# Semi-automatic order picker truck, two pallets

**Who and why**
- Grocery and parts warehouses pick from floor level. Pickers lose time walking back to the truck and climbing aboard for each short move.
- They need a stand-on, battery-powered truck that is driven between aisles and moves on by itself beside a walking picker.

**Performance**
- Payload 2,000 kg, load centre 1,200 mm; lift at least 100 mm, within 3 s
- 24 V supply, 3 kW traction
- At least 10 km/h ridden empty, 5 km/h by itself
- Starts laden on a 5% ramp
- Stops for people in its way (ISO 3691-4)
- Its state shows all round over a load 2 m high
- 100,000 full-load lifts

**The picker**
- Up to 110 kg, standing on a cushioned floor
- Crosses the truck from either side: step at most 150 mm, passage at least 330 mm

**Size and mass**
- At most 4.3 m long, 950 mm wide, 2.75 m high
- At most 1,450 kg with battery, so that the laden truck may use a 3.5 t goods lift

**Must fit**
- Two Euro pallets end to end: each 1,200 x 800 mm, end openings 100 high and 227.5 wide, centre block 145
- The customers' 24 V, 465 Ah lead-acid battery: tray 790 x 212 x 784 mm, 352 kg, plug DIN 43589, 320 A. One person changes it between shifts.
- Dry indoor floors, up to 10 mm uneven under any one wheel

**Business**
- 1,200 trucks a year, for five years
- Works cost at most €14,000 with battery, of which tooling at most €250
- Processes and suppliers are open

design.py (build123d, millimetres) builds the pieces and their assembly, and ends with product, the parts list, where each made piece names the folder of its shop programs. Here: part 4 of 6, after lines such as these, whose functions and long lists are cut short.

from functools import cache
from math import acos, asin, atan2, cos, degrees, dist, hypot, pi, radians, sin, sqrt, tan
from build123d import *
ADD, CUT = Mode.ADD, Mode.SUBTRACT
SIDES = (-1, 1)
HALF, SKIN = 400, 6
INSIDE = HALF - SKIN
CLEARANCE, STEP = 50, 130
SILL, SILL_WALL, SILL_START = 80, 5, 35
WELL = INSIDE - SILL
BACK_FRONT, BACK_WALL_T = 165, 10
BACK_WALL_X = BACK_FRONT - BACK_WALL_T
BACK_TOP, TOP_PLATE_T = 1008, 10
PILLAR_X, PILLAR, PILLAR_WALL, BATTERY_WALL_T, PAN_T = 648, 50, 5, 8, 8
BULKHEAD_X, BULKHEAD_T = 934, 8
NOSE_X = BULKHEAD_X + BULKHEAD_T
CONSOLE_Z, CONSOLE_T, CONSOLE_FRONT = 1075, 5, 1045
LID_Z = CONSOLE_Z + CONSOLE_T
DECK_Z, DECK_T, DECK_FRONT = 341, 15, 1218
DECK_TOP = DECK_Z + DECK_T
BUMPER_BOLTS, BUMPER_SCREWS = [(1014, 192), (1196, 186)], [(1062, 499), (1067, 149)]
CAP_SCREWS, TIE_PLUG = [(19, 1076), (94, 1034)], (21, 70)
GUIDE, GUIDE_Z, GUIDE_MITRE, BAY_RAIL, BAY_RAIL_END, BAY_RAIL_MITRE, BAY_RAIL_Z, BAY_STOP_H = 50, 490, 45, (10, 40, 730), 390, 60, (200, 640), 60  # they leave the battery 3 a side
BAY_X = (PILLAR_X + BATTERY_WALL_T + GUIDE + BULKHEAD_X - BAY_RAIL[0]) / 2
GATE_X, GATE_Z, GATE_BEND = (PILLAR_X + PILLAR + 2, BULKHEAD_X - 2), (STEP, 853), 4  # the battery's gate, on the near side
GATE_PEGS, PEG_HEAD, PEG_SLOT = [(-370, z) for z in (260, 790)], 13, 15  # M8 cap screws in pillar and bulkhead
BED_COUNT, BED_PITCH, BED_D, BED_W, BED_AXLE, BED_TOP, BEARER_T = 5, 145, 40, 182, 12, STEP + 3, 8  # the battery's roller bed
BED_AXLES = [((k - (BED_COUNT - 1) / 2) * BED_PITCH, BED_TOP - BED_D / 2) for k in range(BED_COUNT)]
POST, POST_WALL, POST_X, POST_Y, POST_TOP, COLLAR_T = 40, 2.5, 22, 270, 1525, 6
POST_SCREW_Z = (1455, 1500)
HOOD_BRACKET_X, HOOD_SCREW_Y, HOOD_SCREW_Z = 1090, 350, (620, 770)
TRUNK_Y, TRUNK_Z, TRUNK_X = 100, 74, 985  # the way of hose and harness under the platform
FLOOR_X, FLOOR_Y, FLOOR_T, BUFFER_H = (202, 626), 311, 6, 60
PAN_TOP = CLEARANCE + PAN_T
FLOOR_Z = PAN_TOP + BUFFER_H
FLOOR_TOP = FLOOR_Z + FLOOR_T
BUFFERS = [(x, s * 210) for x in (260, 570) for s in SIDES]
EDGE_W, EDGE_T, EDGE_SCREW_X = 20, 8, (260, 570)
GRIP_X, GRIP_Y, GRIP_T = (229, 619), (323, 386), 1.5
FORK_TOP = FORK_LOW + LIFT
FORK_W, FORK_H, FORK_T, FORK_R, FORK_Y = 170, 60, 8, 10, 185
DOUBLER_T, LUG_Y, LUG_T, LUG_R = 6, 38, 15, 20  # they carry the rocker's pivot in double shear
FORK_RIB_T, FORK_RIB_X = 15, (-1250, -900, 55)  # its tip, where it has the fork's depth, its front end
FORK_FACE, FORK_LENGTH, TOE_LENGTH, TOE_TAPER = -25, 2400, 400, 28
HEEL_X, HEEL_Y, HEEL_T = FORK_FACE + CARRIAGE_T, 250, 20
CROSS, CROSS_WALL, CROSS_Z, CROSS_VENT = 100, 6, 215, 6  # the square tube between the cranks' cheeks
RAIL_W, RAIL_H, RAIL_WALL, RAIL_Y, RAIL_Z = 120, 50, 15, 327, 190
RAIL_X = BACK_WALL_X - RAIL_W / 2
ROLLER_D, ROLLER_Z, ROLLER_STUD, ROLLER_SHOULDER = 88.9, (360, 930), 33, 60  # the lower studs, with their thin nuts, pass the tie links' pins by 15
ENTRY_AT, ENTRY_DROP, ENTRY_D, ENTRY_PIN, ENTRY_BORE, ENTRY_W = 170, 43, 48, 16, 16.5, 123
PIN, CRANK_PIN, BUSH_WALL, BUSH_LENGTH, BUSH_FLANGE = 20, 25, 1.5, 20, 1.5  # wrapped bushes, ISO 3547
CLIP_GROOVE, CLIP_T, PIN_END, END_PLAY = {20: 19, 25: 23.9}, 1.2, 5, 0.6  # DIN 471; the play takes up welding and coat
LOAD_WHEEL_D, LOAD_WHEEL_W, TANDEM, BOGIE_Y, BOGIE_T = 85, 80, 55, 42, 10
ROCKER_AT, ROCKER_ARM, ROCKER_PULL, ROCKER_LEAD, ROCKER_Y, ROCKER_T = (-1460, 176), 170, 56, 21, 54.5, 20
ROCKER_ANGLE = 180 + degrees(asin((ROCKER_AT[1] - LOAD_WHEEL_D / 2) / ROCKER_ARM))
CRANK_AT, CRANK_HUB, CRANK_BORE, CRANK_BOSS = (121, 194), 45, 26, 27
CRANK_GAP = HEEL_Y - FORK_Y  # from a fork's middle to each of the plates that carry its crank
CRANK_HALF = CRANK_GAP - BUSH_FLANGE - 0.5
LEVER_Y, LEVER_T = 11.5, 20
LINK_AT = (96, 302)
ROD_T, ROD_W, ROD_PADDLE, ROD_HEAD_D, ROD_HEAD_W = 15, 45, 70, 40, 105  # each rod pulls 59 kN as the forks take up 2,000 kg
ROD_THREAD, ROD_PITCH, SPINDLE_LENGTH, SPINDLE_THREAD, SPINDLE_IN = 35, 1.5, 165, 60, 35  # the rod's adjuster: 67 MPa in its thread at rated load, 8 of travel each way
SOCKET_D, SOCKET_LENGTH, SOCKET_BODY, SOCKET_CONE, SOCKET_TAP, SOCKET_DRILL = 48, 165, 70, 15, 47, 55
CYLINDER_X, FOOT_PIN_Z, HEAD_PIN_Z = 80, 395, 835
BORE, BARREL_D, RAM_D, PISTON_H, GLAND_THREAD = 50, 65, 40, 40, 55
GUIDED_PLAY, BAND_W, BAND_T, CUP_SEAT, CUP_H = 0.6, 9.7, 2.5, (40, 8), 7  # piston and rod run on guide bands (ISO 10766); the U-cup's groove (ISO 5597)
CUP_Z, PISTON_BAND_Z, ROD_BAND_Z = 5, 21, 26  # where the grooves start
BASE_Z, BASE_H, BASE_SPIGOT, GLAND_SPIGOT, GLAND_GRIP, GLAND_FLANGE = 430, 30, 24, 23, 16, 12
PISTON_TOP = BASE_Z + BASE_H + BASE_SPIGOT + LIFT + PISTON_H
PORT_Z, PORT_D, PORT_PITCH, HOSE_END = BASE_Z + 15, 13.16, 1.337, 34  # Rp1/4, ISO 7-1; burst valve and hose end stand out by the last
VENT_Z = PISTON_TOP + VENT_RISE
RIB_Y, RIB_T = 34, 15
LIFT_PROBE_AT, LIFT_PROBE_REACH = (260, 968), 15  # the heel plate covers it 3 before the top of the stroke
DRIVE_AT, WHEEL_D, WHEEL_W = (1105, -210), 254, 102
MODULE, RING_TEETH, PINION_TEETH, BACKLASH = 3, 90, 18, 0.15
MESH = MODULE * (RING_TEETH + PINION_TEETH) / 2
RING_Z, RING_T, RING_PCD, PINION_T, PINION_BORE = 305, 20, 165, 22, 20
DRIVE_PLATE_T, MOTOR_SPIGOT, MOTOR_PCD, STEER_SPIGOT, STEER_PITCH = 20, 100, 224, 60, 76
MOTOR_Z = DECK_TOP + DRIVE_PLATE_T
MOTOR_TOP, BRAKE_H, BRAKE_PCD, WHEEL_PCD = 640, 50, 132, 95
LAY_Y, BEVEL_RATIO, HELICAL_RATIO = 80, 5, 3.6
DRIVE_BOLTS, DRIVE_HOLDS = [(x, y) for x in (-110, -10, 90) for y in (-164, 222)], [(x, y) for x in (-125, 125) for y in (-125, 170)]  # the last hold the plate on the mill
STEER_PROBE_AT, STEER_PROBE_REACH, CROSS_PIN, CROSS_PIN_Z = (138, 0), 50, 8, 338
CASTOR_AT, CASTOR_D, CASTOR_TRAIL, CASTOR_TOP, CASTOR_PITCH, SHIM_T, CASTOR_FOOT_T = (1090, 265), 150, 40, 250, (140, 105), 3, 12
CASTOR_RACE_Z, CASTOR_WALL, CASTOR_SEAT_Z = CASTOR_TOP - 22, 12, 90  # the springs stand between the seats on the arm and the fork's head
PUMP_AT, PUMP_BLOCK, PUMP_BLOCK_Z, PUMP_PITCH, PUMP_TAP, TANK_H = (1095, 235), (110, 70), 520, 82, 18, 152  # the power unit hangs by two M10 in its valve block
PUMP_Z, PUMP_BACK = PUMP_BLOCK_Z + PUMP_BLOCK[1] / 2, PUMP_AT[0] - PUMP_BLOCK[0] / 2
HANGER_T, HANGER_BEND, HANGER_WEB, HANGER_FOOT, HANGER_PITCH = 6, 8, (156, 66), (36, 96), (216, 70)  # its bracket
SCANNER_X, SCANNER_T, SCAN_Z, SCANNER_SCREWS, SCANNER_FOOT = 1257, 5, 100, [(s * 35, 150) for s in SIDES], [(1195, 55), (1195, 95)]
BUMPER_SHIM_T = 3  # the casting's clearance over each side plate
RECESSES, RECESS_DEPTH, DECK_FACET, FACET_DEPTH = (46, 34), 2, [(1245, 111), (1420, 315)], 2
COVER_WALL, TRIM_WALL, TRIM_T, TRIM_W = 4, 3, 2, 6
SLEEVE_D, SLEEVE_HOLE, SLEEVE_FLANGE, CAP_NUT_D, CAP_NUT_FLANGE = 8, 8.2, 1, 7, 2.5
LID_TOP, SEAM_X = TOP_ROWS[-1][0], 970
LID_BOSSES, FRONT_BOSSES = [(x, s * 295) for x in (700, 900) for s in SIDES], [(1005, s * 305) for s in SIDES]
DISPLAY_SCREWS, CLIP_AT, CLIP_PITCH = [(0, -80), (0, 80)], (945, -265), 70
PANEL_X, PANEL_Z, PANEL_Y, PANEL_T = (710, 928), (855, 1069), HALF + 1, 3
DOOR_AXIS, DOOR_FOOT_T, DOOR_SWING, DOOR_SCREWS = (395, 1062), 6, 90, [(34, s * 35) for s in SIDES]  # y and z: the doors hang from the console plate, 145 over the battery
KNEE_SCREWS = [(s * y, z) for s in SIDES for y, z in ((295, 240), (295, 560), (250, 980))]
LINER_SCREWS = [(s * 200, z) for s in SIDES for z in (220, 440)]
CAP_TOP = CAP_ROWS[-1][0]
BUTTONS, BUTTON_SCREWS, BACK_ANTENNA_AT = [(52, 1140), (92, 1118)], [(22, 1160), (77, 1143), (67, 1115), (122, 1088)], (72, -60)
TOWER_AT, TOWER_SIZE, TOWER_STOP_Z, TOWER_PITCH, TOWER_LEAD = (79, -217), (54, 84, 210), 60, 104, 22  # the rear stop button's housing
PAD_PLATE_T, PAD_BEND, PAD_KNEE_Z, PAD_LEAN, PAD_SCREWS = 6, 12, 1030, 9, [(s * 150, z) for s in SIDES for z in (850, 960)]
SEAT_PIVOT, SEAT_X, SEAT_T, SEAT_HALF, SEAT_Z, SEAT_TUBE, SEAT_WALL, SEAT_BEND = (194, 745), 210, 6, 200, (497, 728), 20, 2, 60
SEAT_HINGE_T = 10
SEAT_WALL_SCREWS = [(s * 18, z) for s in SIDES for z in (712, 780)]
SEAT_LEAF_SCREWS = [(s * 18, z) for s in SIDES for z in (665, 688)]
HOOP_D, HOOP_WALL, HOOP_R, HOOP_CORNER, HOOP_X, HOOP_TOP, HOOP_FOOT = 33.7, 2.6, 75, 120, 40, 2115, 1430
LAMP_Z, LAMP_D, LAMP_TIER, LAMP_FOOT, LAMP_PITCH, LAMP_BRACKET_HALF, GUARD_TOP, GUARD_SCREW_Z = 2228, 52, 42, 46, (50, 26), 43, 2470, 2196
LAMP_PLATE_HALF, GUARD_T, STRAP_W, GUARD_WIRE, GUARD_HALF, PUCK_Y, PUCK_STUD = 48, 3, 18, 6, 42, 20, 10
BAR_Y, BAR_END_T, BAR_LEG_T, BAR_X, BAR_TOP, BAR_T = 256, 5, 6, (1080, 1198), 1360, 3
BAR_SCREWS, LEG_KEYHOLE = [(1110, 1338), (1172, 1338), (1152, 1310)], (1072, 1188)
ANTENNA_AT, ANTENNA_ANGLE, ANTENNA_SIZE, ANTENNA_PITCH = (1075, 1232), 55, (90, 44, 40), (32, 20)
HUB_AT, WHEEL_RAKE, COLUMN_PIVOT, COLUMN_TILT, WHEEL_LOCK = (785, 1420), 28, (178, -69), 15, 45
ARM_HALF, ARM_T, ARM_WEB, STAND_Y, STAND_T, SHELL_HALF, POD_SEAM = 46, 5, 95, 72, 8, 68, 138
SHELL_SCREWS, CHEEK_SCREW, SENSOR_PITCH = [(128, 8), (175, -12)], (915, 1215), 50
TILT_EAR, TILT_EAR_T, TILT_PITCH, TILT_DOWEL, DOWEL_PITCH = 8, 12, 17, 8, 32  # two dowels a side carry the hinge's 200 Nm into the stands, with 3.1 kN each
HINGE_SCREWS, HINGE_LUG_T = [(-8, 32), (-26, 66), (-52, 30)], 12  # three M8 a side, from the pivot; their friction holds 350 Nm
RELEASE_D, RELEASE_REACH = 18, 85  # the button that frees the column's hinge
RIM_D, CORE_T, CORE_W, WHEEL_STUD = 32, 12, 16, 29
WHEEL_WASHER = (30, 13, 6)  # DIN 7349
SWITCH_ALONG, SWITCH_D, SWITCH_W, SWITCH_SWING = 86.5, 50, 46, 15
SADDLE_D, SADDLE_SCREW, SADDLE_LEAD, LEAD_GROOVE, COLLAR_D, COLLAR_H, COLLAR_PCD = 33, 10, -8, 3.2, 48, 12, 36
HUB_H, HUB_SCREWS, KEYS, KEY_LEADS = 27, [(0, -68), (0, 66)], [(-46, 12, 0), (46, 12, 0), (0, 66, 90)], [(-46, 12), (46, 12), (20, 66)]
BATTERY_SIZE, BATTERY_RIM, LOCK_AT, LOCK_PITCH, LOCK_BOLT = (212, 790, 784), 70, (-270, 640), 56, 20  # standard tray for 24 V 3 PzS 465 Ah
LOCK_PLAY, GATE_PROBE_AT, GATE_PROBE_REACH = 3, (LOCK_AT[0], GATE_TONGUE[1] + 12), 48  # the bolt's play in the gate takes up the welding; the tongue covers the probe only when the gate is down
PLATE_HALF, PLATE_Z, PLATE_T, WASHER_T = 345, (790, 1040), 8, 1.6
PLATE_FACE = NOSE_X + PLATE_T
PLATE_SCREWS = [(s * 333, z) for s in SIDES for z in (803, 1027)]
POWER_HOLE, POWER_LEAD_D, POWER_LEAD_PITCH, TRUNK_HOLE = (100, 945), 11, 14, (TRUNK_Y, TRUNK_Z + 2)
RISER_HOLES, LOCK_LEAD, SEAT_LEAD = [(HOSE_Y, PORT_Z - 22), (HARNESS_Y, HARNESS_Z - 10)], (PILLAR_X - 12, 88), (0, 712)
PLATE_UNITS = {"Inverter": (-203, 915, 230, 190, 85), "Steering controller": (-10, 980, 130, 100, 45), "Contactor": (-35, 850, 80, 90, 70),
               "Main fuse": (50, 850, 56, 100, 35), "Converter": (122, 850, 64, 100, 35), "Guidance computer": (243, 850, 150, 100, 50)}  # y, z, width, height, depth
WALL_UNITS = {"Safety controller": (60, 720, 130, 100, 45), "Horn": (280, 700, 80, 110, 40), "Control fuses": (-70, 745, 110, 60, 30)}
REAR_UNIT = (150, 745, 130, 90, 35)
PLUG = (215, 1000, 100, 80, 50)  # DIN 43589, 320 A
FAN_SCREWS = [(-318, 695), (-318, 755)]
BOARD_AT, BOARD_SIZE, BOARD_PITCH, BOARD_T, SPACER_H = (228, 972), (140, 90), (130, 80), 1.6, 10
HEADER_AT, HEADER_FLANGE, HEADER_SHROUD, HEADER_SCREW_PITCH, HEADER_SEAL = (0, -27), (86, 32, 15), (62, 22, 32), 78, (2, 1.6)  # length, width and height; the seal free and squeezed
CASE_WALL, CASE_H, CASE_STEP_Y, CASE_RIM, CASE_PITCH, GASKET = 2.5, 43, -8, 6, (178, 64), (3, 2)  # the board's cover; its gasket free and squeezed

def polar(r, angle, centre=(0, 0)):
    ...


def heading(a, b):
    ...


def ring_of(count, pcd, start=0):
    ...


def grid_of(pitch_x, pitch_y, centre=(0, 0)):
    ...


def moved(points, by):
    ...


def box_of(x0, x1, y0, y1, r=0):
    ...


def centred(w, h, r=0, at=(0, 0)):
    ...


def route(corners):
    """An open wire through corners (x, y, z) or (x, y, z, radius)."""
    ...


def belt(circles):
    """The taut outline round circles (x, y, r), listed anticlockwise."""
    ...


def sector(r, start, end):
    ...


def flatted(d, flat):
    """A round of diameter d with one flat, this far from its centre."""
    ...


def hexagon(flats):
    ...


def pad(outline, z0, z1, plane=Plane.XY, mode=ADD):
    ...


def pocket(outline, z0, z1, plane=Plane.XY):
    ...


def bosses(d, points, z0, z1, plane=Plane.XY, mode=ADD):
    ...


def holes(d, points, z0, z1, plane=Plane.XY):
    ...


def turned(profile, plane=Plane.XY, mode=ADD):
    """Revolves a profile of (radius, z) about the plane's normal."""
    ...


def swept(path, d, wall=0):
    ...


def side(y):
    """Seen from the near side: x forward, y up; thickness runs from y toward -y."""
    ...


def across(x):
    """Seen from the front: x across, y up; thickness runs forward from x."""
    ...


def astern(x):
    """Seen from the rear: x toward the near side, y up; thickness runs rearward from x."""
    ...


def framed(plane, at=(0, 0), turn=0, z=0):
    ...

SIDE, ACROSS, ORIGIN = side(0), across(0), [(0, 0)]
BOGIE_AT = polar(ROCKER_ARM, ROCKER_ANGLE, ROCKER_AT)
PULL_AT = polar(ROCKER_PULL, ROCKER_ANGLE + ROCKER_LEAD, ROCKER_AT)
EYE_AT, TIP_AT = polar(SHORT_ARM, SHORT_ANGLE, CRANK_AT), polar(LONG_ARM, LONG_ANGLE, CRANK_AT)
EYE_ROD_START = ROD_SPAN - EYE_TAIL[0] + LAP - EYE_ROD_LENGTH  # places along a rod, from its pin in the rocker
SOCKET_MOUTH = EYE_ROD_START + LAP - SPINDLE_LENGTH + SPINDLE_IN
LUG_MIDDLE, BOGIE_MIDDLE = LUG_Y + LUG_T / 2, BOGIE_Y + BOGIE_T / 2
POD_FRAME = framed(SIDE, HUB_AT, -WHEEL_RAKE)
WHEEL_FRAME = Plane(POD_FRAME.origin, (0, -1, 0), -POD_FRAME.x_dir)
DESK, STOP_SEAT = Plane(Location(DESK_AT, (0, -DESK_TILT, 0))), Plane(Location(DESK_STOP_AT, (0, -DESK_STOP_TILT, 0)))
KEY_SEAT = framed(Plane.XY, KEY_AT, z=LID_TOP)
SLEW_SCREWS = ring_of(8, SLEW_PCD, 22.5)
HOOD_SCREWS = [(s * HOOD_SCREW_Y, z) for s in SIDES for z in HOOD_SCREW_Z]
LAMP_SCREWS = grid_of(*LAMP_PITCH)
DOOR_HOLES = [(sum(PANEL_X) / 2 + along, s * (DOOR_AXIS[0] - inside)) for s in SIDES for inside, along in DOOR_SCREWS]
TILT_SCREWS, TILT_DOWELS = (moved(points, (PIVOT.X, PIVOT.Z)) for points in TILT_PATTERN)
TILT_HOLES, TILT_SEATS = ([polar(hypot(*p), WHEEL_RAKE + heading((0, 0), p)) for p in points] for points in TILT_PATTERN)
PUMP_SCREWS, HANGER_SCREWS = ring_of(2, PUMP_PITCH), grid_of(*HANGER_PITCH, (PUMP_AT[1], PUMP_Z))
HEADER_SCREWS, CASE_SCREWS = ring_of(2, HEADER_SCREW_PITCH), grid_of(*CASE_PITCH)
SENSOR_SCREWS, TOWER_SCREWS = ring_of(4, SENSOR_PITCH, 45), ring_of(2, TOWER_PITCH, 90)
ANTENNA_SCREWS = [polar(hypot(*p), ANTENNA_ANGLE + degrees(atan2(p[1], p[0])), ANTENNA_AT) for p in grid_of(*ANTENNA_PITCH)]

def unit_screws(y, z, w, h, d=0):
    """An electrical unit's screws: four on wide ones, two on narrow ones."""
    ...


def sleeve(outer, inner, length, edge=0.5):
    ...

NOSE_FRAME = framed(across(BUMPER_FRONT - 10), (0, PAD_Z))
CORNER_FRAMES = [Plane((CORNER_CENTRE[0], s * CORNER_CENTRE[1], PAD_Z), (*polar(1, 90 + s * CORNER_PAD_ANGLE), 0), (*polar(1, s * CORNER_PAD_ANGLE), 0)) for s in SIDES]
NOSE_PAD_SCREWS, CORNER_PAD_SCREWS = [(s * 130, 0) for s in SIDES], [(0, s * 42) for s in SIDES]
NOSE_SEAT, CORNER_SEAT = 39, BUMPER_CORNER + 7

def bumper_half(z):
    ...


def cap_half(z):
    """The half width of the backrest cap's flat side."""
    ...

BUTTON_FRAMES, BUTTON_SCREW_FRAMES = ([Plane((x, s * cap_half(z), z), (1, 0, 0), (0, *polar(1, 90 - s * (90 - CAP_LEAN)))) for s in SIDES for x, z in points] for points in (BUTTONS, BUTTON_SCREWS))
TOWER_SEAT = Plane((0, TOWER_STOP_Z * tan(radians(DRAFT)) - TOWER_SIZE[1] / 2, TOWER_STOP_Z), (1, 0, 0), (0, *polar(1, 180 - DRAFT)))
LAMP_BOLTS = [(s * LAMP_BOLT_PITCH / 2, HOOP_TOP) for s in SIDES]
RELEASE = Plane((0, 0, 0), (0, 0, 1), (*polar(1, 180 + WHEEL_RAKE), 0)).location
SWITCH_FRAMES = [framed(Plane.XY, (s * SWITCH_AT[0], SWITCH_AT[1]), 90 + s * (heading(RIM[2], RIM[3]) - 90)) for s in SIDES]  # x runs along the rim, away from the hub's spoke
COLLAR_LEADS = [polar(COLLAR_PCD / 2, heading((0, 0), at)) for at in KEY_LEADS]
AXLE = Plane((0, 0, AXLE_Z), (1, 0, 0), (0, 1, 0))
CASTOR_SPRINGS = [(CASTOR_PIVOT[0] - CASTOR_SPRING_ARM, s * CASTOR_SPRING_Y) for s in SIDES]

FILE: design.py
def make_screen(w, h):
    with BuildPart() as part:
        pad(centred(w, h, 3), 0, 1)
    return part.part


def make_stop_button():
    with BuildPart() as part:
        turned([(0, -36), (10, -36), (10, -16), (11, -16), (11, 0), (18, 0), (18, 9), (11, 13), (11, 18), (0, 18)])
    return part.part


def make_stop_knob():
    with BuildPart() as part:
        turned([(0, 18), (16, 18), (20, 24, 2), (20, 32, 6), (0, 35)])
    return part.part


def make_inching_button():
    with BuildPart() as part:
        turned([(0, -24), (10, -24), (10, -14), (11, -14), (11, 0), (14.5, 0), (13, 3), (10.5, 3), (10.5, 2), (9.5, 2), (9.5, 3.5), (0, 4)])
    return part.part


def make_panel_nut():
    with BuildPart() as part:
        pad(hexagon(27), 0, 5)
        holes(22, ORIGIN, 0, 5)
    return part.part


def make_paper_clip():
    with BuildPart() as part:
        pad(centred(30, CLIP_PITCH + 24, 5), 0, 5)
        bosses(10, [(6, 8)], -24, 24, SIDE)
        swept(route([(6, -22, 8), (-22, -40, 7, 6), (-22, 40, 7, 6), (6, 22, 8)]), 3)
        holes(4, ring_of(2, CLIP_PITCH, 90), 0, 5)
    return part.part


def make_lamp_base():
    top = LAMP_FOOT + 4 * LAMP_TIER
    with BuildPart() as part:
        turned([(0, 0), (35, 0), (35, 12), (LAMP_D / 2 + 1, 18), (LAMP_D / 2 + 1, LAMP_FOOT), (10, LAMP_FOOT), (10, top), (LAMP_D / 2 + 1, top), (LAMP_D / 2 + 1, top + 12, 5), (0, top + 12)])
        bosses(LAMP_D + 1, ORIGIN, LAMP_FOOT - 1, LAMP_FOOT)
        for k in range(1, 5):
            bosses(LAMP_D + 1, ORIGIN, LAMP_FOOT + k * LAMP_TIER - 6, LAMP_FOOT + k * LAMP_TIER)
        holes(5, LAMP_SCREWS, 0, 10)
    return part.part


def make_lamp_lens():
    return sleeve(LAMP_D, 20, LAMP_TIER - 6, 0)


# ======== Bought hinges and controls

def stop_lug(r, z, start, end, mode=ADD):
    """A lug of 20 degrees on a shaft; as a cut, the room in which it swings."""
    gap = 0.1 * (mode == CUT)
    pad(sector(r + gap, start - 10, end + 10), z - 6 - gap, z + 6 + gap, mode=mode)


def make_tilt_shaft():
    with BuildPart() as part:
        bosses(20, ORIGIN, -STAND_Y, STAND_Y)
        stop_lug(22, 0, 0, 0)
        for s in SIDES:
            pad(belt([(0, 0, 12), *((*p, TILT_EAR) for p in (TILT_SEATS[0], TILT_HOLES[1], TILT_SEATS[1]))]), *sorted((s * STAND_Y, s * (STAND_Y - TILT_EAR_T))))
            holes(8, TILT_HOLES, s * STAND_Y, s * (STAND_Y - 16))
            holes(TILT_DOWEL + 0.01, TILT_SEATS, s * STAND_Y, s * (STAND_Y - TILT_EAR_T))  # H7, right through, so that a dowel can be driven clear of its stand
    return part.part


def make_tilt_barrel():
    """A spring keeps its pawl in the shaft's teeth until the button is pressed."""
    with BuildPart() as part:
        bosses(56, ORIGIN, -ARM_HALF, ARM_HALF)
        for s in SIDES:
            pad(belt([(0, 0, 20), *((*p, 10) for p in HINGE_SCREWS[1:])]), *sorted((s * ARM_HALF, s * (ARM_HALF - HINGE_LUG_T))))
            holes(8, HINGE_SCREWS, s * ARM_HALF, s * (ARM_HALF - HINGE_LUG_T))
        holes(20.06, ORIGIN, -ARM_HALF, ARM_HALF)
        stop_lug(22, 0, 0, COLUMN_TILT, CUT)
        bosses(10, ORIGIN, 26, RELEASE_REACH, Plane(RELEASE))
        bosses(RELEASE_D, ORIGIN, RELEASE_REACH - 14, RELEASE_REACH, Plane(RELEASE))
    return part.part


def make_wheel_sensor():
    with BuildPart() as part:
        turned([(0, -ARM_WEB - 10), (8, -ARM_WEB - 10), (8, -ARM_WEB), (34, -ARM_WEB), (34, -36, 4), (0, -36)])
        holes(16.06, ORIGIN, -75, -36)
        stop_lug(22, -60, -WHEEL_LOCK, WHEEL_LOCK, CUT)
        holes(6, SENSOR_SCREWS, -ARM_WEB, 14 - ARM_WEB)
    return part.part


def make_wheel_shaft():
    """The wheel's five leads plug into its collar, and go on through the shaft and the sensor's clock spring."""
    top = -CORE_T / 2
    with BuildPart() as part:
        turned([(0, -74), (8, -74), (8, -35), (10.5, -35), (10.5, top - COLLAR_H), (COLLAR_D / 2, top - COLLAR_H), (COLLAR_D / 2, top), (0, top)])
        holes(4, COLLAR_LEADS, top - 4, top)
        stop_lug(22, -60, 0, 0)
        pad(flatted(16, 6), -CORE_T / 2, CORE_T / 2 - 0.3)
        bosses(12, ORIGIN, 0, WHEEL_STUD)
    return part.part


def make_switch_saddle():
    """Its axis z runs along the rim, and x points out of the wheel's face. It straddles the core, and holds the barrel's sensor and centring spring."""
    face = CORE_T / 2
    with BuildPart() as part:
        bosses(SADDLE_D, ORIGIN, -SWITCH_W / 2, SWITCH_W / 2)
        stop_lug(20, 0, 0, 0)
        pocket(box_of(-SADDLE_D, -face, -SADDLE_D, SADDLE_D), -SWITCH_W, SWITCH_W)
        pocket(centred(CORE_T, CORE_W + 0.4), -SWITCH_W, SWITCH_W)
        holes(5, [(0, SADDLE_SCREW)], face, face + 9.5, ACROSS)
    return part.part


def make_travel_switch():
    """The barrel, open toward the back: a thumb rolls it either way for direction and speed."""
    inner, half = SADDLE_D / 2 + 0.03, SWITCH_W / 2
    with BuildPart() as part:
        turned([(inner, -half), (inner + 3.5, -half), (SWITCH_D / 2 + 1.5, 0, 50), (inner + 3.5, half), (inner, half)])
        pocket(box_of(-SWITCH_D, 0, -RIM_D / 2 + 0.5, RIM_D / 2 - 0.5), -half, half)
        stop_lug(20, 0, -SWITCH_SWING, SWITCH_SWING, CUT)
    return part.part


def make_rocker_key():
    """Two keys in one bezel."""
    with BuildPart() as part:
        pad(centred(15, 58, 7), 2, 6)
        fillet(part.faces().sort_by(Axis.Z)[-1].edges(), 3)
        pocket(centred(20, 1), 4, 6)
        pad(centred(20, 64, 9), 0, 2)
    return part.part


def make_door_hinge():
    """Its axis is z; x points up, and y into the truck."""
    wall = CONSOLE_Z - DOOR_AXIS[1]
    with BuildPart() as part:
        pad(box_of(wall - DOOR_FOOT_T, wall, 14, 42), -50, 50)
        for s in SIDES:
            bosses(11.6, ORIGIN, s * 26, s * 50)
            pad([(-4, 0), (4, 0), (4, 14), (wall, 14), (wall, 22), (-4, 22, 6)], s * 26, s * 50)
        bosses(6, ORIGIN, -26, 26)
        stop_lug(5, 0, 0, 0)
        holes(5.5, DOOR_SCREWS, wall - DOOR_FOOT_T, wall, ACROSS)
    return part.part


def make_door_leaf():
    face = PANEL_Y - DOOR_AXIS[0]
    with BuildPart() as part:
        bosses(2 * face, ORIGIN, -25.8, 25.8)
        pad(box_of(-60, 0, -face, 3 - face), -25.8, 25.8)
        holes(6.06, ORIGIN, -26, 26)
        stop_lug(5, 0, -DOOR_SWING, 0, CUT)
    return part.part


SEAT_FRAME = framed(SIDE, SEAT_PIVOT)


def make_seat_hinge():
    """Its axis is z; x points away from the wall."""
    wall = BACK_FRONT - SEAT_PIVOT[0]
    with BuildPart() as part:
        pad(box_of(wall, wall + SEAT_HINGE_T, -44, 46), -46, 46)
        for s in SIDES:
            pad([(wall, -15), (15, -15, 14), (15, 15, 14), (wall, 15)], s * 32, s * 44)
        bosses(16, ORIGIN, -32, 32)
        stop_lug(14, 0, 0, 0)
        holes(8, [(z - SEAT_PIVOT[1], -y) for y, z in SEAT_WALL_SCREWS], wall, wall + SEAT_HINGE_T, ACROSS)
    return part.part


def make_seat_leaf():
    face = SEAT_X - SEAT_PIVOT[0]
    with BuildPart() as part:
        bosses(2 * face, ORIGIN, -31.8, 31.8)
        pad(box_of(face - SEAT_HINGE_T, face, -90, 0), -31.8, 31.8)
        holes(16.06, ORIGIN, -32, 32)
        stop_lug(14, 0, -90, 0, CUT)
        holes(6.6, [(z - SEAT_PIVOT[1], -y) for y, z in SEAT_LEAF_SCREWS], face - SEAT_HINGE_T, face, ACROSS)
    return part.part


# ======== Where each copy stands

def on(plane, points=ORIGIN, z=0, turn=0, flip=False):
    return [plane.location * Pos(p[0], p[1], z) * Rot(0, 0, turn) * Rot(0, 180 * flip, 0) for p in points]


def plate_pair(inner, t, at=(0, 0), turn=0, middle=0):
    """Two upright plates, their inner faces this far to each side of y = middle."""
    return [place for y in (middle - inner, middle + inner + t) for place in on(side(y), [at], turn=turn)]


def outward(half, points, middle=0, sides=SIDES, facing_in=False):
    """Places at (x, z) points on the two faces y = middle -+ half, their z axes pointing away from the middle."""
    return [place for s in sides for place in on(side(middle + s * half), points, flip=(s > 0) != facing_in)]


def each_fork(places):
    return [place for s in SIDES for place in places(s * FORK_Y)]


def rod_frame(y):
    """x runs along a pull rod, from its pin in the rocker."""
    x, z = polar(1, heading(PULL_AT, EYE_AT))
    return Plane((PULL_AT[0], y, PULL_AT[1]), (x, 0, z), (-z, 0, x))


def along_rod(y, distance):
    rod = rod_frame(y)
    return on(Plane(rod.origin, -rod.z_dir, rod.x_dir), z=distance)


def upright(points, ys):
    return [Pos(x, y, z) for x, z in points for y in ys]


LEVEL, DRIVE, CASTOR = Plane.XY, framed(Plane.XY, DRIVE_AT), framed(Plane.XY, CASTOR_AT)
HUB_AXLE = Plane(DRIVE.location * AXLE.location)
PINION_FRAME = framed(DRIVE, (0, MESH), 180 / PINION_TEETH)

CYLINDER, LAMP = framed(LEVEL, (CYLINDER_X, 0)), framed(LEVEL, (HOOP_X, 0), z=LAMP_Z)
AXLES = [(BOGIE_AT[0] + s * TANDEM, BOGIE_AT[1]) for s in SIDES]
ENTRY = (FORK_FACE - FORK_LENGTH + TOE_LENGTH - ENTRY_AT, FORK_TOP - ENTRY_DROP)
CASTOR_AXLE = (CASTOR_AT[0] - CASTOR_TRAIL, CASTOR_D / 2)
FOOT_PIN, HEAD_PIN = (CYLINDER_X, FOOT_PIN_Z), (CYLINDER_X, HEAD_PIN_Z)
LEVER_OUT, RIB_OUT, ROCKER_OUT, HEEL_OUT = LEVER_Y + LEVER_T, RIB_Y + RIB_T, ROCKER_Y + ROCKER_T, HEEL_Y + HEEL_T
EYE_FACE = (BUSH_LENGTH - BUSH_FLANGE) / 2
CAP_ROOF, GLAND_TOP = TRIM_WALL + 0.5, PISTON_TOP + GLAND_SPIGOT + GLAND_GRIP + GLAND_FLANGE
HUB_FACE, PISTON_Z = CORE_T / 2 + HUB_H, PISTON_TOP - PISTON_H
TOWER = framed(LEVEL, TOWER_AT, z=CAP_TOP)
REAR_STOP_SEAT = Plane(TOWER.location * TOWER_SEAT.location)
SADDLES = [Plane(WHEEL_FRAME.location * Plane(frame.origin, frame.z_dir, frame.x_dir).location) for frame in SWITCH_FRAMES]
EDGE_SCREWS = [(x, s * (FLOOR_Y - EDGE_W / 2)) for x in EDGE_SCREW_X for s in SIDES]
LEVER_PINS = [place for s in SIDES for place in outward(LEVER_OUT, [TIP_AT, EYE_AT, LINK_AT], s * FORK_Y, [-s])] + outward(LEVER_OUT, [FOOT_PIN], sides=[1])
DOORS = [Plane((sum(PANEL_X) / 2, s * DOOR_AXIS[0], DOOR_AXIS[1]), (0, 0, 1), (s, 0, 0)) for s in SIDES]
CASE = framed(across(PLATE_FACE), BOARD_AT)
HEADER = framed(CASE, HEADER_AT, z=SPACER_H + BOARD_T)
BEARING_SEATS = each_fork(lambda y: [place for axle in AXLES for place in outward(LOAD_WHEEL_W / 2 - 14, [axle], y)])
HOME = [Location()]

PLACES = {
    "Side plate": plate_pair(INSIDE, SKIN),
    "Sill": on(across(SILL_START), [(s * (WELL + SILL / 2), STEP - SILL / 2) for s in SIDES]),
    "Pillar": on(LEVEL, [(PILLAR_X + PILLAR / 2, HALF - PILLAR / 2)], STEP),
    "Gate pillar": on(LEVEL, [(PILLAR_X + PILLAR / 2, PILLAR / 2 - HALF)], STEP),
    "Battery bearer": on(across(BAY_X - BED_W / 2 - BEARER_T)) + on(across(BAY_X + BED_W / 2)),
    "Battery rail": on(side(BAY_RAIL_END), [(BULKHEAD_X - BAY_RAIL[0] / 2, z) for z in BAY_RAIL_Z]),
    "Battery stop": on(side(HALF)),
    "Battery gate": on(side(-HALF), [(sum(GATE_X) / 2, 0)], flip=True),
    "Gate peg": on(across(PILLAR_X + PILLAR), GATE_PEGS) + on(across(BULKHEAD_X), GATE_PEGS, flip=True),
    "Gate probe": on(across(PILLAR_X), [GATE_PROBE_AT], flip=True),
    "Battery roller": on(across(BAY_X - (BED_W - 1) / 2), BED_AXLES),
    "Roller axle": on(across(BAY_X), BED_AXLES),
    "Post": on(LEVEL, [(POST_X, s * POST_Y) for s in SIDES], BACK_TOP),
    "Back wall": on(across(BACK_WALL_X)),
    "Rear strip": on(ACROSS, [(s * (WELL + SILL / 2), 0) for s in SIDES]),
    "Top plate": on(LEVEL, z=BACK_TOP - TOP_PLATE_T),
    "Guide rail": [Location((RAIL_X, s * RAIL_Y, RAIL_Z), (0, 0, 90 + s * 90)) for s in SIDES],
    "Lift lug": plate_pair(LEVER_Y, LEVER_T),
    "Link lug": each_fork(lambda y: plate_pair(LEVER_Y, LEVER_T, middle=y)),
    "Battery guide": on(side(HALF - PILLAR), [(PILLAR_X + BATTERY_WALL_T + GUIDE / 2, GUIDE_Z)]),
    "Floor pan": on(LEVEL, z=CLEARANCE),
    "Battery wall": on(across(PILLAR_X)),
    "Bulkhead": on(across(BULKHEAD_X)),
    "Console plate": on(LEVEL, z=CONSOLE_Z),
    "Lid spacer": on(LEVEL, LID_BOSSES + FRONT_BOSSES, LID_Z),
    "Deck": on(LEVEL, z=DECK_Z),
    "Castor post": on(CASTOR, z=CASTOR_TOP + SHIM_T + CASTOR_FOOT_T),
    "Castor foot": on(CASTOR, z=CASTOR_TOP + SHIM_T),
    "Castor shim": on(CASTOR, z=CASTOR_TOP),
    "Hood bracket": on(astern(HOOD_BRACKET_X + SKIN), [(HOOD_SCREW_Y, 0)]) + on(across(HOOD_BRACKET_X), [(HOOD_SCREW_Y, 0)]),
    "Column stand": plate_pair(STAND_Y, STAND_T),
    "Bar leg": plate_pair(BAR_Y + BAR_END_T, BAR_LEG_T),
    "Fork": each_fork(lambda y: on(LEVEL, [(FORK_FACE, y)], FORK_TOP, flip=True)),
    "Fork toe": each_fork(lambda y: on(LEVEL, [(FORK_FACE - FORK_LENGTH + TOE_LENGTH, y)], FORK_TOP, flip=True)),
    "Carriage plate": on(across(FORK_FACE)),
    "Heel plate": plate_pair(HEEL_Y, HEEL_T),
    "Lift rib": plate_pair(RIB_Y, RIB_T),
    "Guide roller": outward(HEEL_OUT, [(RAIL_X, z) for z in ROLLER_Z]),
    "Roller nut": outward(HEEL_Y, [(RAIL_X, z) for z in ROLLER_Z], facing_in=True),
    "Crank cheek": plate_pair(FORK_Y - CRANK_GAP - HEEL_T, HEEL_T),
    "Cross member": on(side(FORK_Y - CRANK_GAP - HEEL_T), [(HEEL_X + CROSS / 2, CROSS_Z)]),
    "Fork doubler": each_fork(lambda y: plate_pair(FORK_W / 2, DOUBLER_T, ROCKER_AT, middle=y)),
    "Fork rib": each_fork(lambda y: plate_pair(CRANK_GAP - FORK_RIB_T, FORK_RIB_T, middle=y)),
    "Pivot lug": each_fork(lambda y: plate_pair(LUG_Y, LUG_T, ROCKER_AT, middle=y)),
    "Crank hub": each_fork(lambda y: on(side(y), [CRANK_AT])),
    "Crank plate": each_fork(lambda y: plate_pair(LEVER_Y, LEVER_T, CRANK_AT, middle=y)),
    "Hub bush": each_fork(lambda y: outward(CRANK_HALF, [CRANK_AT], y)),
    "Eye bush": each_fork(lambda y: outward(LEVER_Y, [EYE_AT], y)),
    "Crank pin": each_fork(lambda y: on(side(y), [CRANK_AT])),
    "Crank circlip": each_fork(lambda y: outward(CRANK_GAP + HEEL_T + END_PLAY / 2 + 0.15, [CRANK_AT], y)),
    "Tie link": each_fork(lambda y: on(side(y + EYE_FACE), [TIP_AT], turn=heading(TIP_AT, LINK_AT))),
    "Link bush": each_fork(lambda y: outward(EYE_FACE, [TIP_AT, LINK_AT], y, [1])),
    "Foot bush": outward(EYE_FACE, [FOOT_PIN], sides=[1]),
    "Lever pin": LEVER_PINS,
    "Head pin": outward(RIB_OUT, [HEAD_PIN], sides=[1]),
    "Circlip": [pin * Pos(0, 0, -2 * LEVER_OUT - END_PLAY - 0.15) * Rot(0, 180, 0) for pin in LEVER_PINS] + outward(RIB_OUT + END_PLAY + 0.15, [HEAD_PIN], sides=[-1]),
    "Ram spacer": outward(RAM_D / 2 + 0.1, [HEAD_PIN]),
    "Rod head": each_fork(lambda y: on(side(y + ROD_HEAD_W / 2), [PULL_AT], turn=heading(PULL_AT, EYE_AT))),
    "Pull rod": each_fork(lambda y: on(rod_frame(y), [(ROD_HEAD_D / 2, 0)], -ROD_T / 2)),
    "Rod socket": each_fork(lambda y: along_rod(y, SOCKET_MOUTH - SOCKET_LENGTH)),
    "Jam nut": each_fork(lambda y: along_rod(y, SOCKET_MOUTH)),
    "Rod spindle": each_fork(lambda y: along_rod(y, SOCKET_MOUTH - SPINDLE_IN)),
    "Eye rod": each_fork(lambda y: on(rod_frame(y), [(EYE_ROD_START, 0)], -ROD_T / 2)),
    "Rod eye": each_fork(lambda y: on(side(y + LEVER_T / 2), [EYE_AT], turn=heading(PULL_AT, EYE_AT))),
    "Rod bush": each_fork(lambda y: outward(ROCKER_Y, [PULL_AT], y, facing_in=True)),
    "Rocker plate": each_fork(lambda y: plate_pair(ROCKER_Y, ROCKER_T, ROCKER_AT, ROCKER_ANGLE, y)),
    "Rocker bridge": each_fork(lambda y: on(side(y + ROCKER_Y), [ROCKER_AT], turn=ROCKER_ANGLE)),
    "Pivot bush": each_fork(lambda y: outward(ROCKER_OUT, [ROCKER_AT], y)),
    "Bogie bush": each_fork(lambda y: outward(ROCKER_Y, [BOGIE_AT], y, facing_in=True)),
    "Pivot pin": each_fork(lambda y: on(side(y), [ROCKER_AT])),
    "Rocker pin": each_fork(lambda y: on(side(y), [BOGIE_AT])),
    "Pull pin": each_fork(lambda y: on(side(y), [PULL_AT], turn=heading(PULL_AT, EYE_AT))),
    "Pivot spring pin": each_fork(lambda y: upright([ROCKER_AT], [y + LUG_MIDDLE])),
    "Bogie spring pin": each_fork(lambda y: upright([BOGIE_AT], [y + s * BOGIE_MIDDLE for s in SIDES])),
    "Axle spring pin": each_fork(lambda y: upright(AXLES, [y + s * BOGIE_MIDDLE for s in SIDES])),
    "Rod spring pin": each_fork(lambda y: on(rod_frame(y))),
    "Bogie plate": each_fork(lambda y: outward(BOGIE_Y, [BOGIE_AT], y)),
    "Wheel axle": each_fork(lambda y: on(side(y), AXLES)),
    "Load wheel": each_fork(lambda y: on(side(y), AXLES)),
    "Bearing inner ring": BEARING_SEATS,
    "Bearing outer ring": BEARING_SEATS,
    "Axle shim": [seat * Pos(0, 0, 14) for seat in BEARING_SEATS],
    "Entry roller": each_fork(lambda y: on(side(y + ENTRY_W / 2), [ENTRY])),
    "Entry pin": each_fork(lambda y: on(side(y + 70), [ENTRY])),
    "Cylinder eye": on(side(EYE_FACE), [FOOT_PIN]),
    "Cylinder base": on(CYLINDER, z=BASE_Z),
    "Cylinder barrel": on(CYLINDER, z=BASE_Z + BASE_H),
    "Gland": on(CYLINDER, z=PISTON_TOP),
    "Ram": on(CYLINDER, z=PISTON_Z),
    "Piston seal": on(CYLINDER, z=PISTON_Z + CUP_Z + CUP_SEAT[1] - CUP_H),
    "Piston guide": on(CYLINDER, z=PISTON_Z + PISTON_BAND_Z),
    "Rod guide": on(CYLINDER, z=PISTON_TOP + ROD_BAND_Z),
    "Wiper": on(CYLINDER, z=GLAND_TOP - 5),
    "Breather": on(astern(CYLINDER_X - BARREL_D / 2), [(0, VENT_Z)]),
    "Hose fitting": outward(BARREL_D / 2, [(CYLINDER_X, PORT_Z)], sides=[1]),
    "Drive plate": on(DRIVE, z=DECK_TOP),
    "Ring gear": on(DRIVE, z=RING_Z),
    "Pinion": on(PINION_FRAME, z=RING_Z + 1),
    "Cross pin": [PINION_FRAME.location * side(18).location * Pos(0, CROSS_PIN_Z)],
    "Steering motor": on(DRIVE, [(0, MESH)]),
    "Steering output": on(PINION_FRAME),
    **dict.fromkeys(("Gearbox housing", "Gearbox input", "Slew inner ring", "Slew outer ring", "Motor stator", "Motor rotor", "Brake magnet", "Brake disc"), on(DRIVE)),
    "Gearbox layshaft": on(DRIVE, [(0, LAY_Y)]),
    **dict.fromkeys(("Gearbox output", "Drive tyre", "Drive rim"), on(HUB_AXLE)),
    "Wheel bolt": on(HUB_AXLE, ring_of(5, WHEEL_PCD), -22, flip=True),
    "Ring screw": on(DRIVE, ring_of(8, RING_PCD), DECK_TOP - 13),
    "Slew screw": on(DRIVE, SLEW_SCREWS, MOTOR_Z),
    "Motor screw": on(DRIVE, ring_of(4, MOTOR_PCD, 45), MOTOR_Z + 14),
    "Brake screw": on(DRIVE, ring_of(3, BRAKE_PCD), MOTOR_TOP + BRAKE_H),
    "Steering screw": on(DRIVE, grid_of(STEER_PITCH, STEER_PITCH, (0, MESH)), MOTOR_Z + 10),
    "Drive bolt": on(DRIVE, DRIVE_BOLTS, MOTOR_Z),
    "Steering probe": on(DRIVE, [STEER_PROBE_AT], MOTOR_Z),
    "Lift probe": on(across(BACK_FRONT), [LIFT_PROBE_AT]),
    "Castor plate": on(CASTOR),
    "Castor fork": on(CASTOR),
    "Castor arm": on(CASTOR),
    "Castor spring": on(CASTOR, CASTOR_SPRINGS, CASTOR_SEAT_Z),
    "Castor wheel": on(side(CASTOR_AT[1]), [CASTOR_AXLE]),
    "Castor screw": on(CASTOR, grid_of(*CASTOR_PITCH), CASTOR_TOP - 8, flip=True),
    **dict.fromkeys(("Oil tank", "Valve block", "Pump motor"), on(LEVEL, [PUMP_AT])),
    "Pump bracket": on(astern(PUMP_BACK), [(-PUMP_AT[1], PUMP_Z)]),
    "Pump screw": on(across(PUMP_BACK - HANGER_T), moved(PUMP_SCREWS, (PUMP_AT[1], PUMP_Z)), flip=True),
    "Pump bracket screw": on(across(NOSE_X + HANGER_T), HANGER_SCREWS),
    "Scanner bracket": on(LEVEL, z=DECK_TOP),
    "Scanner": on(LEVEL, [(SCANNER_X, 0)]),
    "Scanner screw": on(across(SCANNER_X - SCANNER_T), SCANNER_SCREWS, flip=True),
    "Bracket screw": on(LEVEL, SCANNER_FOOT, DECK_TOP + SCANNER_T),
    "Controller plate": on(across(NOSE_X)),
    "Plate washer": on(across(PLATE_FACE), PLATE_SCREWS),
    "Plate screw": on(across(PLATE_FACE + WASHER_T), PLATE_SCREWS),
    **{name: on(across(PLATE_FACE), [unit]) for name, unit in PLATE_UNITS.items()},
    **{name: on(across(NOSE_X), [unit]) for name, unit in WALL_UNITS.items()},
    "Battery plug": on(across(BULKHEAD_X), [PLUG], flip=True),
    "Backrest module": on(across(BACK_WALL_X), [REAR_UNIT], flip=True),
    "Fan": on(LEVEL, [(NOSE_X, 0)]),
    "Unit screw": on(across(PLATE_FACE + 4), [p for unit in PLATE_UNITS.values() for p in unit_screws(*unit)]),
    "Wall screw": on(across(NOSE_X + 4), [p for unit in WALL_UNITS.values() for p in unit_screws(*unit)] + FAN_SCREWS),
    "Plug screw": on(across(BULKHEAD_X - 4), unit_screws(*PLUG), flip=True),
    "Module screw": on(across(BACK_WALL_X - 4), unit_screws(*REAR_UNIT), flip=True),
    "Stop board": on(across(PLATE_FACE + SPACER_H), [BOARD_AT]),
    "Board spacer": on(across(PLATE_FACE), grid_of(*BOARD_PITCH, BOARD_AT)),
    "Board screw": on(across(PLATE_FACE + SPACER_H + BOARD_T), grid_of(*BOARD_PITCH, BOARD_AT)),
    "Board header": on(HEADER),
    "Header seal": on(HEADER, z=HEADER_FLANGE[2] - HEADER_SEAL[1]),
    "Header screw": on(HEADER, HEADER_SCREWS, HEADER_FLANGE[2] + CASE_WALL),
    **dict.fromkeys(("Board cover", "Board gasket"), on(CASE)),
    "Board cover sleeve": on(CASE, CASE_SCREWS, TRIM_WALL),
    "Board cover screw": on(CASE, CASE_SCREWS, TRIM_WALL + SLEEVE_FLANGE),
    "Battery": on(LEVEL, [(BAY_X, 0)], BED_TOP),
    "Key switch": on(KEY_SEAT),
    "Key nut": on(KEY_SEAT, z=-COVER_WALL, flip=True),
    "Battery lock": on(across(PILLAR_X), [LOCK_AT], flip=True),
    "Lock screw": on(across(PILLAR_X - 4), moved(ring_of(2, LOCK_PITCH, 90), LOCK_AT), flip=True),
    "Battery panel": plate_pair(PANEL_Y, PANEL_T),
    **dict.fromkeys(("Door hinge", "Door leaf"), [door.location for door in DOORS]),
    "Door screw": on(LEVEL, DOOR_HOLES, CONSOLE_Z - DOOR_FOOT_T, flip=True),
    "Power grommet": on(across(BULKHEAD_X), [POWER_HOLE], flip=True),
    "Trunk grommet": on(across(NOSE_X), [TRUNK_HOLE]),
    "Deck grommet": on(LEVEL, [(TRUNK_X, TRUNK_Y)], DECK_TOP),
    "Riser grommet": on(across(BACK_FRONT), RISER_HOLES),
    **dict.fromkeys(("Bumper", "Hood", "Lid", "Front cap", "Backrest cap", "Back pad", "Hoop"), HOME),
    "Bumper bolt": [place for p in BUMPER_BOLTS for place in outward(bumper_half(p[1]) - RECESS_DEPTH - 0.5, [p])],
    "Bumper nut": outward(INSIDE, BUMPER_BOLTS, facing_in=True),
    "Bumper screw": [place for p in BUMPER_SCREWS for place in outward(bumper_half(p[1]) - 0.5, [p])],
    "Bumper screw nut": outward(INSIDE, BUMPER_SCREWS, facing_in=True),
    "Bumper shim": plate_pair(HALF, BUMPER_SHIM_T),
    "Nose pad": on(NOSE_FRAME),
    "Corner pad": [frame.location for frame in CORNER_FRAMES],
    "Nose pad screw": on(NOSE_FRAME, NOSE_PAD_SCREWS, NOSE_SEAT),
    "Corner pad screw": [place for frame in CORNER_FRAMES for place in on(frame, CORNER_PAD_SCREWS, CORNER_SEAT)],
    "Hood sleeve": on(across(HOOD_BRACKET_X + SKIN), HOOD_SCREWS, TRIM_WALL),
    "Hood screw": on(across(HOOD_BRACKET_X + SKIN), HOOD_SCREWS, TRIM_WALL + SLEEVE_FLANGE),
    "Lid screw": on(LEVEL, LID_BOSSES, CONSOLE_Z, flip=True),
    "Front cap screw": on(LEVEL, FRONT_BOSSES, CONSOLE_Z, flip=True),
    "Display": on(DESK),
    "Display trim": on(DESK, z=9),
    "Screen": on(DESK, [(-4, 28)], 8),
    "Mode screen": on(DESK, [(6, -58)], 8),
    "Display screw": on(DESK, DISPLAY_SCREWS, -COVER_WALL, flip=True),
    **dict.fromkeys(("Stop button", "Stop knob"), on(STOP_SEAT) + on(REAR_STOP_SEAT)),
    "Stop housing": on(TOWER),
    "Housing screw": on(TOWER, TOWER_SCREWS, TRIM_WALL),
    "Housing nut": on(TOWER, TOWER_SCREWS, -CAP_ROOF, flip=True),
    "Button screw": [frame.location for frame in BUTTON_SCREW_FRAMES],
    "Inching button": [frame.location for frame in BUTTON_FRAMES],
    "Panel nut": on(STOP_SEAT, z=-COVER_WALL, flip=True) + on(REAR_STOP_SEAT, z=-TRIM_WALL, flip=True) + [on(frame, z=-CAP_ROOF, flip=True)[0] for frame in BUTTON_FRAMES],
    "Paper clip": on(LEVEL, [CLIP_AT], LID_TOP),
    "Clip screw": on(LEVEL, moved(ring_of(2, CLIP_PITCH, 90), CLIP_AT), LID_TOP - COVER_WALL, flip=True),
    "Knee panel": on(astern(PILLAR_X)),
    "Knee sleeve": on(astern(PILLAR_X), KNEE_SCREWS, TRIM_WALL),
    "Knee screw": on(astern(PILLAR_X), KNEE_SCREWS, TRIM_WALL + SLEEVE_FLANGE),
    "Liner": on(across(BACK_FRONT)),
    "Liner sleeve": on(across(BACK_FRONT), LINER_SCREWS, TRIM_WALL),
    "Liner screw": on(across(BACK_FRONT), LINER_SCREWS, TRIM_WALL + SLEEVE_FLANGE),
    "Cap nut": [outward(cap_half(z) - CAP_ROOF - 0.07, [(x, z)], sides=[s], facing_in=True)[0] for s in SIDES for x, z in CAP_SCREWS],
    "Cap screw": outward(HALF, CAP_SCREWS),
    "Tie plug": outward(HALF, [TIE_PLUG]),
    "Floor buffer": on(LEVEL, BUFFERS, PAN_TOP),
    "Buffer screw": on(LEVEL, BUFFERS, CLEARANCE, flip=True),
    "Floor plate": on(LEVEL, z=FLOOR_Z),
    "Floor screw": on(LEVEL, BUFFERS, FLOOR_TOP),
    "Mat": on(LEVEL, z=FLOOR_TOP),
    "Mat edge": on(LEVEL, [(0, s * (FLOOR_Y - EDGE_W / 2)) for s in SIDES], FLOOR_TOP),
    "Edge screw": on(LEVEL, EDGE_SCREWS, FLOOR_Z, flip=True),
    "Grip strip": on(LEVEL, [(sum(GRIP_X) / 2, s * sum(GRIP_Y) / 2) for s in SIDES], STEP),
    "Foot switch": on(LEVEL, z=FLOOR_TOP),
    "Pad plate": on(across(BACK_FRONT)),
    "Pad screw": on(across(BACK_WALL_X), PAD_SCREWS, flip=True),
    "Seat hinge": on(SEAT_FRAME),
    "Seat leaf": on(SEAT_FRAME),
    "Seat pan": on(across(SEAT_X)),
    "Seat frame": on(across(SEAT_X + SEAT_T + SEAT_TUBE / 2)),
    "Tube plug": on(LEVEL, [(SEAT_X + SEAT_T + SEAT_TUBE / 2, s * SEAT_HALF) for s in SIDES], SEAT_Z[1]),
    "Seat cushion": on(across(SEAT_X + SEAT_T)),

    "Leaf screw": on(across(SEAT_X - SEAT_HINGE_T), SEAT_LEAF_SCREWS, flip=True),
    "Seat screw": on(across(BACK_WALL_X), SEAT_WALL_SCREWS, flip=True),
    "Hoop collar": on(LEVEL, [(POST_X, s * POST_Y) for s in SIDES], POST_TOP),
    "Hoop screw": outward(POST_Y + POST / 2, [(POST_X, z) for z in POST_SCREW_Z]),
    "Hoop nut": outward(POST_Y - POST / 2, [(POST_X, z) for z in POST_SCREW_Z], facing_in=True),
    "Lamp plate": on(LAMP, z=-GUARD_T),
    "Lamp cheek": plate_pair(LAMP_BRACKET_HALF - GUARD_T, GUARD_T, (HOOP_X, HOOP_TOP)),
    "Lamp saddle": on(LEVEL, [(HOOP_X, 0)], HOOP_TOP + HOOP_D / 2 + GUARD_T, flip=True),
    "Lamp grommet": on(LEVEL, [(HOOP_X, 0)], HOOP_TOP + HOOP_D / 2 + GUARD_T),
    "Lamp bolt": on(across(HOOP_X - HOOP_D / 2 - GUARD_T), LAMP_BOLTS, flip=True),
    "Lamp nut": on(across(HOOP_X + HOOP_D / 2 + GUARD_T), LAMP_BOLTS),
    "Lamp base": on(LAMP),
    "Clear lens": [on(LAMP, z=LAMP_FOOT + k * LAMP_TIER)[0] for k in (0, 2, 3)],
    "Green lens": on(LAMP, z=LAMP_FOOT + LAMP_TIER),
    "Lamp screw": on(LAMP, LAMP_SCREWS, -GUARD_T, flip=True),
    "Guard strap": on(LAMP),
    "Guard wire": on(LAMP),
    "Guard screw": outward(LAMP_BRACKET_HALF + GUARD_T, [(HOOP_X, GUARD_SCREW_Z)]),
    "Guard nut": outward(LAMP_BRACKET_HALF - GUARD_T, [(HOOP_X, GUARD_SCREW_Z)], facing_in=True),
    "Puck nut": on(LAMP, [(0, PUCK_Y)], GUARD_TOP - GUARD_T - LAMP_Z, flip=True),
    "Bar nut": outward(BAR_Y - BAR_T, BAR_SCREWS, facing_in=True),
    "Antenna puck": on(LAMP, [(0, PUCK_Y)], GUARD_TOP - LAMP_Z),
    "Accessory bar": on(LEVEL, [(sum(BAR_X) / 2, 0)], BAR_TOP, flip=True),
    "Bar end": plate_pair(BAR_Y, BAR_END_T),
    "Bar screw": outward(BAR_Y + BAR_END_T, BAR_SCREWS),
    "Leg screw": outward(BAR_Y + BAR_END_T + BAR_LEG_T, ANTENNA_SCREWS),
    "Antenna": [on(side(s * BAR_Y), [ANTENNA_AT], turn=ANTENNA_ANGLE, flip=s < 0)[0] for s in SIDES] + on(LEVEL, [BACK_ANTENNA_AT], CAP_TOP, 90),
    "Antenna screw": on(LEVEL, grid_of(*ANTENNA_PITCH[::-1], BACK_ANTENNA_AT), CAP_TOP - CAP_ROOF, flip=True),
    "Tilt shaft": on(POD_FRAME, [COLUMN_PIVOT]),
    "Tilt barrel": on(POD_FRAME, [COLUMN_PIVOT]),
    "Tilt screw": outward(STAND_Y + STAND_T, TILT_SCREWS),
    "Tilt dowel": outward(STAND_Y - TILT_EAR_T, TILT_DOWELS),
    "Column arm": on(WHEEL_FRAME, z=-ARM_WEB, flip=True),
    "Arm screw": [place for s in SIDES for place in on(POD_FRAME, moved(HINGE_SCREWS, COLUMN_PIVOT), -s * (ARM_HALF + ARM_T), flip=s > 0)],
    "Near column shell": on(POD_FRAME),
    "Far column shell": on(POD_FRAME, flip=True),
    "Shell screw": [place for s in SIDES for place in on(POD_FRAME, SHELL_SCREWS, -s * (ARM_HALF + ARM_T + 2.5), flip=s > 0)],
    "Near column cheek": on(side(-STAND_Y)),
    "Far column cheek": on(side(STAND_Y), flip=True),
    "Cheek screw": outward(STAND_Y + STAND_T + 2.5, [CHEEK_SCREW]),
    **dict.fromkeys(("Wheel sensor", "Wheel shaft", "Wheel rim"), on(WHEEL_FRAME)),
    "Sensor screw": on(WHEEL_FRAME, SENSOR_SCREWS, -ARM_WEB - ARM_T, flip=True),
    "Wheel core": on(WHEEL_FRAME, z=-CORE_T / 2),
    "Wheel washer": on(WHEEL_FRAME, z=CORE_T / 2),
    "Wheel nut": on(WHEEL_FRAME, z=CORE_T / 2 + WHEEL_WASHER[2]),
    "Hub cover": on(WHEEL_FRAME, z=CORE_T / 2),
    "Hub screw": on(WHEEL_FRAME, HUB_SCREWS, -CORE_T / 2, flip=True),
    "Hub trim": on(WHEEL_FRAME, z=HUB_FACE),
    "Rocker key": [on(WHEEL_FRAME, [key], HUB_FACE, key[2])[0] for key in KEYS],
    **dict.fromkeys(("Switch saddle", "Travel switch"), [frame.location for frame in SADDLES]),
    "Saddle screw": [WHEEL_FRAME.location * on(frame, [(SADDLE_SCREW, 0)], -CORE_T / 2, flip=True)[0] for frame in SWITCH_FRAMES],
}
